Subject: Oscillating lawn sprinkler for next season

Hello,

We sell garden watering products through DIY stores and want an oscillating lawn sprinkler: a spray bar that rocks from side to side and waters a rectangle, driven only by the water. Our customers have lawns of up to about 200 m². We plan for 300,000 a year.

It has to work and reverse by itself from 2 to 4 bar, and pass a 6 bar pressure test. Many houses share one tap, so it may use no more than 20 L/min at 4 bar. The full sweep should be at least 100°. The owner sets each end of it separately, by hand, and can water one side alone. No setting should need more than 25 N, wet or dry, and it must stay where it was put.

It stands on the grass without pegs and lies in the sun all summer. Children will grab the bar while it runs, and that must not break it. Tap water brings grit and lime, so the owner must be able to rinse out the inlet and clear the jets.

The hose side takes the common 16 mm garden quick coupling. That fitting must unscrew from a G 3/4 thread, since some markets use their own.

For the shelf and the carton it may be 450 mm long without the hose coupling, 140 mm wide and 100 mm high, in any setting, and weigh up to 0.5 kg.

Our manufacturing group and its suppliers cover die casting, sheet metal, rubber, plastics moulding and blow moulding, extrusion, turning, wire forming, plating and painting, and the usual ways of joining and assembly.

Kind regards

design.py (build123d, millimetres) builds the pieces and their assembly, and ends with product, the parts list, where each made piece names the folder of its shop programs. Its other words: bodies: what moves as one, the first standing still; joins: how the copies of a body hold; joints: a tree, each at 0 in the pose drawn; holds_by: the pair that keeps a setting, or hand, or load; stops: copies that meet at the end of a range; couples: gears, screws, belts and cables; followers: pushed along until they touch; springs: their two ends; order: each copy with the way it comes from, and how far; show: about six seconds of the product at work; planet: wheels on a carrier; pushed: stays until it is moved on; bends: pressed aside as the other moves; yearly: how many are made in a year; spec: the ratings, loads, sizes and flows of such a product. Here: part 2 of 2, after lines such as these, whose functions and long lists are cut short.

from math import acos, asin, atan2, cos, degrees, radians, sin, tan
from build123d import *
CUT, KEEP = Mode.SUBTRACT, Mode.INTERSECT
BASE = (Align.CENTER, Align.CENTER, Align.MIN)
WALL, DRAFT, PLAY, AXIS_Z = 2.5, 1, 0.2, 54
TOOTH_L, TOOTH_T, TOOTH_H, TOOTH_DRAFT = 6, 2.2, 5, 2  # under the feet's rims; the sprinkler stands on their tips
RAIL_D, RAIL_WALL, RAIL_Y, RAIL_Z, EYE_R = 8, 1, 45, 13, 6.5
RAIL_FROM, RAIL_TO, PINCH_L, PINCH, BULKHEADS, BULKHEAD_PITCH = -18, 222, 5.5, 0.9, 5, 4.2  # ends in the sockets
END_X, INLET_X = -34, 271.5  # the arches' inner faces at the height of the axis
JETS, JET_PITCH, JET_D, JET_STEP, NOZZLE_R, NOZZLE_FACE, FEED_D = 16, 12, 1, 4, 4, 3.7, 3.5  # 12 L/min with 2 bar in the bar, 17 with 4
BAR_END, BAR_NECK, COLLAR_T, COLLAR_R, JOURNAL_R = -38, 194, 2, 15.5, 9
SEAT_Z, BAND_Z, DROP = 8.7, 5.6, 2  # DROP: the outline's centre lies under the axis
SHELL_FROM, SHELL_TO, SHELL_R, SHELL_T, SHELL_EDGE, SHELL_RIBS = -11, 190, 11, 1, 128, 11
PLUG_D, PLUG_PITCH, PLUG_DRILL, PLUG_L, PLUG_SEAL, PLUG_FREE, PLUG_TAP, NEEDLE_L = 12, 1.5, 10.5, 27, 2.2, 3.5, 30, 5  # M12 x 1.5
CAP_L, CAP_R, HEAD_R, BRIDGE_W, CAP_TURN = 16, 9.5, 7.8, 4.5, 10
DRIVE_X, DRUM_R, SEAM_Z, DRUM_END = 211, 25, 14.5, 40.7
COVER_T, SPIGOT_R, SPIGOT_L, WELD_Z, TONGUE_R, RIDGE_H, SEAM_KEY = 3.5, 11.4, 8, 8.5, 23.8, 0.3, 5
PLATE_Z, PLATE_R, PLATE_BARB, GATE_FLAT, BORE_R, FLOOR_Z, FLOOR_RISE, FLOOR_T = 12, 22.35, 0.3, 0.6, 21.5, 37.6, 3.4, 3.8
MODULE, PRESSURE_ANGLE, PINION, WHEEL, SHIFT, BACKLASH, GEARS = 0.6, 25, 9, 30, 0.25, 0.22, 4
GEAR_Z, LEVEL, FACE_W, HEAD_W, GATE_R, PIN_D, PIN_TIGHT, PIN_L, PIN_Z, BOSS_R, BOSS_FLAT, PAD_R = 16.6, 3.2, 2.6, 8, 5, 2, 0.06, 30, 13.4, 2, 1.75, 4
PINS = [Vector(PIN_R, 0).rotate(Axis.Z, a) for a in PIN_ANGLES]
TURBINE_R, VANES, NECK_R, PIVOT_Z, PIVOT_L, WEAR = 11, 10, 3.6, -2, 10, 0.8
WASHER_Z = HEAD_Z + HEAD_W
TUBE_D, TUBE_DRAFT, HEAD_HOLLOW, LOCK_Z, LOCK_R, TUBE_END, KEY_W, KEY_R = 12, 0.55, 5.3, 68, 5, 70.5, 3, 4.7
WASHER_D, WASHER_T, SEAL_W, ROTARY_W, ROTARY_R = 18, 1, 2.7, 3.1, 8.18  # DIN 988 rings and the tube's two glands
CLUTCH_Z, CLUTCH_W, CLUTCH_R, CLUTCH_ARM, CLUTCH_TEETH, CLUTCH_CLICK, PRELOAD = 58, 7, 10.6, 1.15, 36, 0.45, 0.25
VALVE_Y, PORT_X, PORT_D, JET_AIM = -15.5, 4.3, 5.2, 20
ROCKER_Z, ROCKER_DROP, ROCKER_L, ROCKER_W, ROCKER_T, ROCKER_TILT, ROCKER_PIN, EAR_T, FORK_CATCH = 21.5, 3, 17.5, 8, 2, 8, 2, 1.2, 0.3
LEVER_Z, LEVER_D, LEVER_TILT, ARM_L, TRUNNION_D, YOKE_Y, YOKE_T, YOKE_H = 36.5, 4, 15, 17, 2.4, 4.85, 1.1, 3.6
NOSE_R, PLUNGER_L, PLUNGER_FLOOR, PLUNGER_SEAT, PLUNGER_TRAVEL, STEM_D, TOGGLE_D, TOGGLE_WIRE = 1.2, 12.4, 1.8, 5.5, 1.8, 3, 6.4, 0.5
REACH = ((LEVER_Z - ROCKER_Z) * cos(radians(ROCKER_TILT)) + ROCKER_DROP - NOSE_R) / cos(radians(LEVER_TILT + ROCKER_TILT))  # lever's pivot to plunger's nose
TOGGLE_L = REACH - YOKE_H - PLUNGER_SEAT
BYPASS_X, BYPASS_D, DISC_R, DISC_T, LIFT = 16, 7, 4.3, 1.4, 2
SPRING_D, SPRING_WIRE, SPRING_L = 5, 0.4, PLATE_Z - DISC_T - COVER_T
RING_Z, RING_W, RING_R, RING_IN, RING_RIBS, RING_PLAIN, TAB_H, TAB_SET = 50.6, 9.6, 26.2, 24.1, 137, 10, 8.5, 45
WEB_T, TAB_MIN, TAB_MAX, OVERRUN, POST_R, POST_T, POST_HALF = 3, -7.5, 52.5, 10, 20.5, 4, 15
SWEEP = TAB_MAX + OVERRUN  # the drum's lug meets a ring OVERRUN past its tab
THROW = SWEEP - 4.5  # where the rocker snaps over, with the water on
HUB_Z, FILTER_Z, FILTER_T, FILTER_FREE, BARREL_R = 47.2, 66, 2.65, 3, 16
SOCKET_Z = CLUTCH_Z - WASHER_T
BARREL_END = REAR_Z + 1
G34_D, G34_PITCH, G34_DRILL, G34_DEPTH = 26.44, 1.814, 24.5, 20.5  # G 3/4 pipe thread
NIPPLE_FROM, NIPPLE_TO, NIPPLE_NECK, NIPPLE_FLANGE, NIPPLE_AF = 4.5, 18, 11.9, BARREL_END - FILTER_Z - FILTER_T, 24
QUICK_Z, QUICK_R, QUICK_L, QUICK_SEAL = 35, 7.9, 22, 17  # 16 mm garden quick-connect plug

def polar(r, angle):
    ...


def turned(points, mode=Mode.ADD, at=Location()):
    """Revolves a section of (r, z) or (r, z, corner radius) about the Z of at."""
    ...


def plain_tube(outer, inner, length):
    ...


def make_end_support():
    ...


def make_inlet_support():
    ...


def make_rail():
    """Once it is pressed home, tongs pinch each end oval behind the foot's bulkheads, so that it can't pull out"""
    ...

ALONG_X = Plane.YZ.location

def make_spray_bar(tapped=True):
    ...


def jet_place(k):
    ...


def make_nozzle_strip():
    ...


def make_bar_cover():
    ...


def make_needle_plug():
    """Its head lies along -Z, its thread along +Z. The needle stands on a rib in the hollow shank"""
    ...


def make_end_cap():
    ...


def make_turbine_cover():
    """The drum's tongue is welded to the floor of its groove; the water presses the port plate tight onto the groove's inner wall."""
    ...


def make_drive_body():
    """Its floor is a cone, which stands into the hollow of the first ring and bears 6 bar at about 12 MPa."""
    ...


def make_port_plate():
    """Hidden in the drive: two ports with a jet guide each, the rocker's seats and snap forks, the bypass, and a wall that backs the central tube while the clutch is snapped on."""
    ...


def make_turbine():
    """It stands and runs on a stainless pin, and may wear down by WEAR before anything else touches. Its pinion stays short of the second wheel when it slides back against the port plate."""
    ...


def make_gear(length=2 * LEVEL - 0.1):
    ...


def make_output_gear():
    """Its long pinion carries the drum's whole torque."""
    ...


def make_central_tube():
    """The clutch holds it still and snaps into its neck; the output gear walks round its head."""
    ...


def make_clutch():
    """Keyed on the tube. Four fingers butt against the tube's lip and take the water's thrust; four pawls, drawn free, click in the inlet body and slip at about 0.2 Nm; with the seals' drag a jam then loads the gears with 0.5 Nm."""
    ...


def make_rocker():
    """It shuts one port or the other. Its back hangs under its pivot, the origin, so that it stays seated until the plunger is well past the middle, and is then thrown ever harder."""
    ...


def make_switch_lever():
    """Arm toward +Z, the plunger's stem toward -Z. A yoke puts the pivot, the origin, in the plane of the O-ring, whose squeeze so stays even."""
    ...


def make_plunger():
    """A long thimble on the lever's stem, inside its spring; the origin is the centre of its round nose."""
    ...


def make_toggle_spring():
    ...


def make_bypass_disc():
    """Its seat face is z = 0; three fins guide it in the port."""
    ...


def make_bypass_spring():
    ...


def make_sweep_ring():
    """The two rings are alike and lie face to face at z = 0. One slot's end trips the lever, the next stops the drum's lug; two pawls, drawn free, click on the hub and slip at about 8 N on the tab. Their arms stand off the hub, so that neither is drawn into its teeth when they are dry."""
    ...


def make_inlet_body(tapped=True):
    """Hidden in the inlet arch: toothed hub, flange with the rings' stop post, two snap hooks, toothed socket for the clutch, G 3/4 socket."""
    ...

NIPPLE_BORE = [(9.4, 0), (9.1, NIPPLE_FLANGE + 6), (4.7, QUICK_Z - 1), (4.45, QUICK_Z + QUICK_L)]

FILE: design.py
def make_nipple():
    """Its flange seats on the inlet body when the filter washer is squeezed by an eighth."""
    q, groove, crest = QUICK_Z, QUICK_Z + QUICK_SEAL, G34_D / 2 - 0.05
    with BuildPart() as nipple:
        turned([(0, 0), (NIPPLE_NECK, 0), (NIPPLE_NECK, NIPPLE_FROM - 1.3), (crest, NIPPLE_FROM), (crest, NIPPLE_TO), (NIPPLE_NECK, NIPPLE_TO + 0.5), (NIPPLE_NECK, NIPPLE_FLANGE), (BARREL_R, NIPPLE_FLANGE), (BARREL_R, NIPPLE_FLANGE + 2.2),
                (10, NIPPLE_FLANGE + 3), (10, q - 0.3), (6.9, q), (6.9, q + 4.9), (8.5, q + 5.1), (8.5, q + 7), (QUICK_R, q + 9), (QUICK_R, groove - 1.8), (5.9, groove - 1.6), (5.9, groove + 1.6),
                (QUICK_R, groove + 1.8), (QUICK_R, q + QUICK_L - 1.2), (QUICK_R - 1, q + QUICK_L - 0.3), NIPPLE_BORE[-1], (0, q + QUICK_L)])
        with BuildSketch(Plane.XY.offset(NIPPLE_FLANGE + 2)):
            RegularPolygon(NIPPLE_AF / 2, 6, major_radius=False)
        grip = extrude(amount=7)
        extrude(grip.faces().sort_by(Axis.Z)[-1], amount=0.9, taper=70)
        turned([(0, 0), *NIPPLE_BORE, (0, q + QUICK_L)], CUT)
    return nipple.part


# Bought parts

def make_o_ring(bore, cord):
    with BuildPart() as ring:
        Torus((bore + cord) / 2, cord / 2)
    return ring.part

def make_dowel(length):
    with BuildPart() as dowel:
        Cylinder(PIN_D / 2, length, align=BASE)
        chamfer(dowel.edges().filter_by(GeomType.CIRCLE), PIN_D / 10)
    return dowel.part


def make_filter_screen():
    with BuildPart() as screen:
        turned([(0, 9.3), (5, 9.3), (8, 3), (7.7, 3), (4.8, 9), (0, 9)])
        with PolarLocations(4.8, 10):
            Box(5, 1.3, 20, mode=CUT)
        turned([(7.7, 3), (8, 3), (8, 1.5), (11.5, 1.5), (11.5, 1.2), (7.7, 1.2)])
    return screen.part


def make_filter_washer():
    """Drawn free, before the nipple squeezes it."""
    with BuildPart() as washer:
        add(plain_tube(G34_DRILL - 0.3, 16, FILTER_FREE))
        add(make_filter_screen(), mode=CUT)
    return washer.part


def make_coupling_body():
    """z = 0 at the root of the quick-connect plug; claws catch behind its shoulder."""
    with BuildPart() as body:
        turned([(9, 0.5), (13, 0.5), (13, 30), (15.5, 30), (15.5, 35), (13.5, 35), (13.5, 46), (9, 46), (9, 40), (6.5, 40), (6.5, 52), (4.7, 52), (4.7, QUICK_L + 0.3), (8, QUICK_L + 0.3), (8, 10), (8.7, 8),
                (8.7, 4.9), (7.8, 4.9), (7.8, 3.5)])
    return body.part


def make_coupling_sleeve():
    with BuildPart() as sleeve:
        with BuildSketch(Plane.XZ):
            with BuildLine():
                Polyline((16.5, 2.5), (15.5, 1.5), (13, 1.5), (13, 30), (16, 30), (17, 28))
                ThreePointArc((17, 28), (16, 13), (16.5, 2.5))
            make_face()
        revolve(axis=Axis.Z)
        with Locations([Pos(*polar(34.6, a), 16) for a in (20, 110, 200, 290)]):
            Sphere(20, mode=CUT)
    return sleeve.part


def make_coupling_nut():
    with BuildPart() as nut:
        turned([(13.5, 37), (15.8, 37), (16.3, 38), (16.3, 44), (13.8, 57), (12.5, 58.5), (9, 58.5), (9, 46), (13.5, 46)])
        with PolarLocations(16.5, 12):
            with Locations(Pos(-0.8, 0, 52) * Rot(0, -11, 0)):
                Box(3, 2.4, 14, mode=CUT)
    return nut.part


def gear_phases():
    """Turns of the turbine and the gears at which all teeth mesh."""
    centres = [Vector()] + [PINS[k % 2] for k in reversed(range(GEARS))] + [Vector()]
    phases = [0]
    for wheel, pinion in zip(centres, centres[1:]):
        way = degrees(atan2((wheel - pinion).Y, (wheel - pinion).X))
        phases.append((way - (phases[-1] - way - 180 - 180 / WHEEL) * WHEEL / PINION) % 360)
    return phases[:0:-1]


SLED = Pos(0, 0, TOOTH_H)
BAR = SLED * Pos(0, 0, AXIS_Z)
DRIVE = BAR * Pos(DRIVE_X, 0) * ALONG_X
PLUG = BAR * Pos(BAR_END, 0) * ALONG_X * Rot(0, 0, CAP_TURN)
LEVER = DRIVE * Pos(0, VALVE_Y, LEVER_Z) * Rot(0, -LEVER_TILT, 0)
PLUNGER = LEVER * Pos(0, 0, -REACH)
ROCKER = DRIVE * Pos(0, VALVE_Y, ROCKER_Z) * Rot(0, ROCKER_TILT, 0)
RINGS = [DRIVE * Pos(0, 0, RING_Z) * Rot(0, 0, side * TAB_SET) * Rot(0, 90 - side * 90, 0) * Pos(0, 0, -0.1) for side in (1, -1)]
NIPPLE = DRIVE * Pos(0, 0, FILTER_Z + FILTER_T)
COUPLING = NIPPLE * Pos(0, 0, QUICK_Z)
PHASES = gear_phases()
GEAR_PLACES = [DRIVE * Pos(PINS[k % 2]) * Pos(0, 0, GEAR_Z + k * LEVEL) * Rot(0, 0, PHASES[k + 1]) for k in range(GEARS)]

if __name__ == "__main__":
    rail, gear, ring, pin, washer = make_rail(), make_gear(), make_sweep_ring(), make_dowel(PIN_L), plain_tube(WASHER_D, TUBE_D + 0.06, WASHER_T)
    assembly = Compound(children=[
        SLED * Pos(INLET_X, 0) * Rot(0, 0, 180) * make_inlet_support(),  # Inlet support-1
        SLED * Pos(END_X, 0) * make_end_support(),  # End support-1
        *[SLED * Pos(RAIL_FROM, side * RAIL_Y, RAIL_Z) * rail for side in (-1, 1)],  # Rail
        BAR * make_spray_bar(),  # Spray bar-1
        BAR * Pos(0, 0, SEAT_Z) * make_nozzle_strip(),  # Nozzle strip-1
        BAR * Pos(SHELL_FROM, 0, -DROP) * make_bar_cover(),  # Bar cover-1
        PLUG * make_needle_plug(),  # Needle plug-1
        PLUG * make_end_cap(),  # End cap-1
        PLUG * Pos(0, 0, PLUG_SEAL - 0.9) * make_o_ring(12, 1.5),  # Plug seal-1
        DRIVE * make_turbine_cover(),  # Turbine cover-1
        DRIVE * Pos(0, 0, PIVOT_Z) * make_dowel(PIVOT_L),  # Turbine pin-1
        DRIVE * make_drive_body(),  # Drive body-1
        DRIVE * make_port_plate(),  # Port plate-1
        DRIVE * Rot(0, 0, PHASES[0]) * make_turbine(),  # Turbine-1
        *[place * gear for place in GEAR_PLACES[:-1]],  # Gear
        GEAR_PLACES[-1] * make_output_gear(),  # Output gear-1
        *[DRIVE * Pos(p) * Pos(0, 0, PIN_Z) * pin for p in PINS],  # Gear pin
        DRIVE * make_central_tube(),  # Central tube-1
        *[DRIVE * Pos(0, 0, z) * washer for z in (WASHER_Z, SOCKET_Z)],  # Thrust washer
        DRIVE * Pos(0, 0, WASHER_Z + WASHER_T + ROTARY_W - 1.35) * make_o_ring(12, 2.5),  # Rotary seal-1
        DRIVE * Pos(0, 0, SOCKET_Z - SEAL_W + 1.1) * make_o_ring(11.5, 2),  # Tube seal-1
        DRIVE * Pos(0, 0, CLUTCH_Z) * make_clutch(),  # Clutch-1
        ROCKER * make_rocker(),  # Rocker-1
        LEVER * make_switch_lever(),  # Switch lever-1
        DRIVE * Pos(0, VALVE_Y, LEVER_Z) * make_o_ring(4, 1.5),  # Lever seal-1
        PLUNGER * make_plunger(),  # Plunger-1
        PLUNGER * Pos(0, 0, PLUNGER_SEAT) * make_toggle_spring(),  # Toggle spring-1
        DRIVE * Pos(BYPASS_X, 0, PLATE_Z) * make_bypass_disc(),  # Bypass disc-1
        DRIVE * Pos(BYPASS_X, 0, COVER_T) * make_bypass_spring(),  # Bypass spring-1
        *[place * ring for place in RINGS],  # Sweep ring
        DRIVE * make_inlet_body(),  # Inlet body-1
        DRIVE * Pos(0, 0, FILTER_Z) * make_filter_washer(),  # Filter washer-1
        DRIVE * Pos(0, 0, FILTER_Z) * make_filter_screen(),  # Filter screen-1
        NIPPLE * make_nipple(),  # Nipple-1
        COUPLING * Pos(0, 0, QUICK_SEAL) * make_o_ring(11, 2.5),  # Nipple seal-1
        COUPLING * make_coupling_body(),  # Coupling body-1
        COUPLING * make_coupling_sleeve(),  # Coupling sleeve-1
        COUPLING * make_coupling_nut(),  # Coupling nut-1
        COUPLING * Pos(0, 0, 40) * plain_tube(18, 13, 45),  # Hose-1
    ])


def made(name, material, finish, **more):
    return {name: {"folder": name.lower().replace(" ", "_"), "material": material, "finish": finish, **more}}


def thread(male, d, pitch, start, end):
    return [{"male": male, "d": d, "pitch": pitch, "from": start, "to": end}]


def point(place, x=0, y=0, z=0):
    return list((place * Pos(x, y, z)).position)


def hinge(name, on, at, axis=(1, 0, 0), **more):
    return {"name": name, "type": "hinge", "on": on, "moves": name, "at": at, "axis": list(axis), **more}


def put(*names, way=(-1, 0, 0), travel=60):
    return {"put": [n if n[0] == "@" or n[-1].isdigit() else n + "-1" for n in names], "from": list(way), "travel": travel}


GREY, BLACK, ORANGE, WHITE = "#4a4b50 plastic", "#26272a plastic", "#f4661f plastic", "white plastic"
ACETAL = "acetal (POM)"  # the plug's face lies in the sun and takes its UV-stabilised grade
STAINLESS = {"material": "stainless steel 304", "finish": "stainless steel"}
HOSE, FILTER = "garden hose 13 mm with quick coupling", "filter washer G 3/4, EPDM with stainless mesh"
STEP = WHEEL / PINION
TURNS = STEP ** (GEARS + 1)  # five meshes: 412 turns of the turbine to one of the bar
TRAIN = ["turbine"] + [f"gear {k + 1}" for k in range(GEARS)]
WHEELS = ["Turbine-1"] + [f"Gear-{k + 1}" for k in range(GEARS - 1)] + ["Output gear-1"]
WIDEST = {"near ring": TAB_MAX - TAB_SET, "far ring": TAB_SET - TAB_MAX}
INLET_WAY, LEVER_WAY = (1, 0, 0), list((LEVER * Pos(0, 0, -1)).position - LEVER.position)

product = {
    "name": "Oscillating lawn sprinkler",
    "yearly": 300000,

    "pieces": {
        **made("Inlet support", "ASA", GREY), **made("End support", "ASA", GREY),
        **made("Rail", "aluminium 6063-T6", "anodised aluminium", set=True), **made("Bar cover", "aluminium 6063-T6", "anodised aluminium"),
        **made("Spray bar", "ASA", GREY, threads=thread(False, PLUG_D, PLUG_PITCH, [BAR_END + PLUG_FREE, 0, 0], [BAR_END + PLUG_TAP, 0, 0])),
        **made("Nozzle strip", "ASA", GREY), **made("End cap", "ASA", BLACK),
        **made("Needle plug", ACETAL, ORANGE, threads=thread(True, PLUG_D, PLUG_PITCH, [0, 0, PLUG_L], [0, 0, PLUG_SEAL])),
        **made("Turbine cover", "ASA", GREY), **made("Drive body", "ASA", GREY), **made("Port plate", "ASA", GREY),
        **made("Turbine", ACETAL, WHITE), **made("Gear", ACETAL, WHITE), **made("Output gear", ACETAL, WHITE),
        **made("Central tube", ACETAL, WHITE), **made("Clutch", ACETAL, WHITE, flexible=True), **made("Sweep ring", "ASA", ORANGE),
        **made("Rocker", ACETAL, WHITE), **made("Switch lever", ACETAL, WHITE), **made("Plunger", ACETAL, WHITE), **made("Bypass disc", ACETAL, WHITE),
        **made("Toggle spring", **STAINLESS), **made("Bypass spring", **STAINLESS),
        **made("Inlet body", "ASA", GREY, threads=thread(False, G34_D, G34_PITCH, [0, 0, BARREL_END], [0, 0, BARREL_END - G34_DEPTH])),
        **made("Nipple", "ASA", BLACK, threads=thread(True, G34_D, G34_PITCH, [0, 0, NIPPLE_FROM], [0, 0, NIPPLE_TO])),
        "Gear pin": {"bought": f"ISO2338 {PIN_D}x{PIN_L}", **STAINLESS},
        "Turbine pin": {"bought": f"ISO2338 {PIN_D}x{PIVOT_L}", **STAINLESS},
        "Thrust washer": {"bought": "shim ring 12 x 18 x 1, stainless, DIN 988", **STAINLESS, "grams": 1.1},
        **{f"{name} seal": {"bought": f"ORING {size}", "material": "rubber EPDM"} for name, size in dict(Plug="12x1.5", Rotary="12x2.5", Tube="11.5x2", Lever="4x1.5", Nipple="11x2.5").items()},
        "Filter washer": {"bought": FILTER, "material": "rubber EPDM", "finish": "black rubber", "grams": 1},
        "Filter screen": {"bought": FILTER, **STAINLESS, "grams": 0.5},
        "Coupling body": {"bought": HOSE, "material": ACETAL, "finish": GREY, "grams": 14},
        "Coupling sleeve": {"bought": HOSE, "material": "ABS", "finish": ORANGE, "grams": 8},
        "Coupling nut": {"bought": HOSE, "material": "ABS", "finish": "#c4c7cc plastic", "grams": 7},
        "Hose": {"bought": HOSE, "material": "PVC", "finish": "#f2b51c plastic", "grams": 6},
    },
    "bodies": {
        "sled": ["Inlet support-1"],
        "clutch": ["Central tube-1", "Clutch-1"],
        "sweep": [n + "-1" for n in ("Drive body", "Turbine cover", "Turbine pin", "Port plate", "Gear pin", "Thrust washer", "Rotary seal", "Lever seal", "Bypass spring", "Spray bar", "Nozzle strip", "Bar cover", "Needle plug", "End cap", "Plug seal")] + ["Gear pin-2"],
        **{body: [wheel] for body, wheel in zip(TRAIN, WHEELS)},
        "lever": ["Switch lever-1", "Toggle spring-1"], "plunger": ["Plunger-1"], "rocker": ["Rocker-1"], "bypass": ["Bypass disc-1"],
        "near ring": ["Sweep ring-1"], "far ring": ["Sweep ring-2"],
    },

    "joins": [
        *[[f"Rail-{k}", support, how] for k in (1, 2) for support in ("Inlet support-1", "End support-1") for how in ("press", "stake")],
        ["Gear pin-1", "Drive body-1", "press"], ["Gear pin-2", "Drive body-1", "press"], ["Turbine pin-1", "Turbine cover-1", "press"],
        ["Port plate-1", "Drive body-1", "snap"], ["Rocker-1", "Port plate-1", "snap"], ["Clutch-1", "Central tube-1", "snap"],
        ["Inlet body-1", "Inlet support-1", "snap"], ["Coupling body-1", "Nipple-1", "snap"], ["Bar cover-1", "Spray bar-1", "snap"], ["End cap-1", "Needle plug-1", "snap"],
        # Ultrasonic seams. The cover is welded to the bar first, with the horn inside it; for the drum's seam a ring horn goes over the bar, onto the cover's rounded edge
        ["Turbine cover-1", "Drive body-1", "weld"], ["Spray bar-1", "Turbine cover-1", "weld"], ["Nozzle strip-1", "Spray bar-1", "weld"],
    ],
    "joints": [
        hinge("clutch", "sled", point(DRIVE), range=[-SWEEP, SWEEP], after=WIDEST, holds_by=["Clutch-1", "Inlet body-1"]),
        hinge("sweep", "clutch", point(DRIVE), range=[-SWEEP, SWEEP], after=WIDEST, holds_by=["Rotary seal-1", "Central tube-1"]),
        hinge("turbine", "sweep", point(DRIVE), range=[-SWEEP * TURNS, SWEEP * TURNS], after=WIDEST),
        *[hinge(TRAIN[k + 1], "sweep", point(DRIVE * Pos(PINS[k % 2]))) for k in range(GEARS)],
        hinge("lever", "sweep", point(LEVER), (0, 0, 1), range=[0, 2 * LEVER_TILT], holds_by=["Plunger-1", "Rocker-1"]),
        {"name": "plunger", "type": "slide", "on": "lever", "moves": "plunger", "at": point(PLUNGER), "axis": LEVER_WAY, "range": [-PLUNGER_TRAVEL, 0]},
        hinge("rocker", "sweep", point(ROCKER), (0, 0, -1), range=[0, 2 * ROCKER_TILT], holds_by=["Plunger-1", "Rocker-1"]),
        {"name": "bypass", "type": "slide", "on": "sweep", "moves": "bypass", "at": point(DRIVE, BYPASS_X, 0, PLATE_Z), "axis": [-1, 0, 0], "range": [0, LIFT], "holds_by": "load"},
        hinge("near ring", "sled", point(DRIVE), range=[TAB_MIN - TAB_SET, TAB_MAX - TAB_SET], holds_by=["Sweep ring-1", "Inlet body-1"]),
        hinge("far ring", "sled", point(DRIVE), range=[TAB_SET - TAB_MAX, TAB_SET - TAB_MIN], holds_by=["Sweep ring-2", "Inlet body-1"]),
    ],
    "couples": [
        *[{"follows": TRAIN[k + 1], "drive": TRAIN[k], "ratio": -1 / STEP, "between": [WHEELS[k + 1], WHEELS[k]]} for k in range(GEARS)],
        {"follows": "sweep", "drive": TRAIN[-1], "ratio": 1 / STEP, "between": ["Central tube-1", WHEELS[-1]], "planet": True},
    ],
    "followers": [
        {"joint": "lever", "between": ["Switch lever-1", "Sweep ring-2"], "pushed": True},
        {"joint": "lever", "between": ["Switch lever-1", "Sweep ring-1"], "pushed": True},
        {"joint": "plunger", "between": ["Plunger-1", "Rocker-1"], "toward": 1},
    ],
    "bends": [["Clutch-1", "Inlet body-1"]],
    "stops": [
        *[{"joint": joint, "at": at, "between": ["Drive body-1", f"Sweep ring-{k}"]} for joint in ("clutch", "sweep") for k, at in ((1, SWEEP), (2, -SWEEP))],
        *[{"joint": "lever", "at": at, "between": ["Switch lever-1", "Drive body-1"]} for at in (0, 2 * LEVER_TILT)],
        *[{"joint": "rocker", "at": at, "between": ["Rocker-1", "Port plate-1"]} for at in (0, 2 * ROCKER_TILT)],
        *[{"joint": ring, "at": side * (at - TAB_SET), "between": [f"Sweep ring-{k}", "Inlet body-1"]} for k, ring, side in ((1, "near ring", 1), (2, "far ring", -1)) for at in (TAB_MIN, TAB_MAX)],
        {"joint": "bypass", "at": 0, "between": ["Bypass disc-1", "Port plate-1"]},
        {"joint": "bypass", "at": LIFT, "between": ["Bypass disc-1", "Turbine cover-1"]},
    ],
    "springs": [
        {"copy": "Bypass spring-1", "from": ["sweep", point(DRIVE, BYPASS_X, 0, COVER_T)], "to": ["bypass", point(DRIVE, BYPASS_X, 0, COVER_T + SPRING_L)]},
        {"copy": "Toggle spring-1", "from": ["lever", point(PLUNGER, z=PLUNGER_SEAT + TOGGLE_L)], "to": ["plunger", point(PLUNGER, z=PLUNGER_SEAT)]},
    ],
    "order": [
        {"group": "drive", "steps": [
            put("Drive body"), put("Rotary seal", "Lever seal"), put("Thrust washer-1"), put("Central tube"),
            *[put(name, way=LEVER_WAY) for name in ("Switch lever", "Toggle spring", "Plunger")],
            put("Gear pin-1", "Gear pin-2"), *[put(wheel) for wheel in WHEELS[:0:-1]],
            {"group": "valve", "steps": [put("Port plate"), put("Rocker", way=INLET_WAY)]}, put("@valve"),
            put("Turbine", "Bypass disc"), put("Bypass spring"),
            {"group": "bar", "steps": [put("Spray bar"), put("Nozzle strip", way=(0, 0, 1)), put("Turbine cover", way=INLET_WAY), put("Turbine pin", way=INLET_WAY)]},
            put("@bar"), put("Bar cover", travel=240),
            *[put(name, way=INLET_WAY) for name in ("Sweep ring-1", "Sweep ring-2", "Inlet body", "Tube seal", "Thrust washer-2", "Clutch")]]},
        put("Inlet support"), put("@drive"), put("Rail-1", "Rail-2"), put("End support"),
        {"group": "cap", "steps": [put("Needle plug"), put("End cap"), put("Plug seal", way=INLET_WAY)]}, put("@cap"),
        put("Filter washer", "Filter screen", way=INLET_WAY),
        {"group": "nipple", "steps": [put("Nipple"), put("Nipple seal", way=INLET_WAY)]}, put("@nipple", way=INLET_WAY),
        put("Coupling body", "Coupling sleeve", "Coupling nut", "Hose", way=INLET_WAY),
    ],
    "spec": {
        "size": [None, 120, 88], "grams": 400, "mates": [["Inlet body-1", "G3/4"]],
        "work": [{"drive": "turbine", "by": "fluid", "out": "sweep", "travel": 2 * SWEEP}],
        "flows": [{"of": "water", "bar": 4, "in": point(COUPLING, z=80), "out": point(BAR * Pos(0, 0, SEAT_Z) * jet_place(0), z=NOZZLE_FACE - 1.5), "bore": JET_D}],
        "loads": [{"in": copy, "bar": 6} for copy in ("Drive body-1", "Spray bar-1", "Inlet body-1")],
    },
    "show": [
        {"move": WIDEST, "seconds": 0.6},
        {"move": {"turbine": -THROW * TURNS}, "seconds": 1.3, "steady": True},
        {"move": {"rocker": 2 * ROCKER_TILT}, "seconds": 0.1},
        {"move": {"turbine": THROW * TURNS}, "seconds": 2.6, "steady": True},
        {"move": {"rocker": 0}, "seconds": 0.1},
        {"move": {"turbine": 0}, "seconds": 1.3, "steady": True},
    ],
}
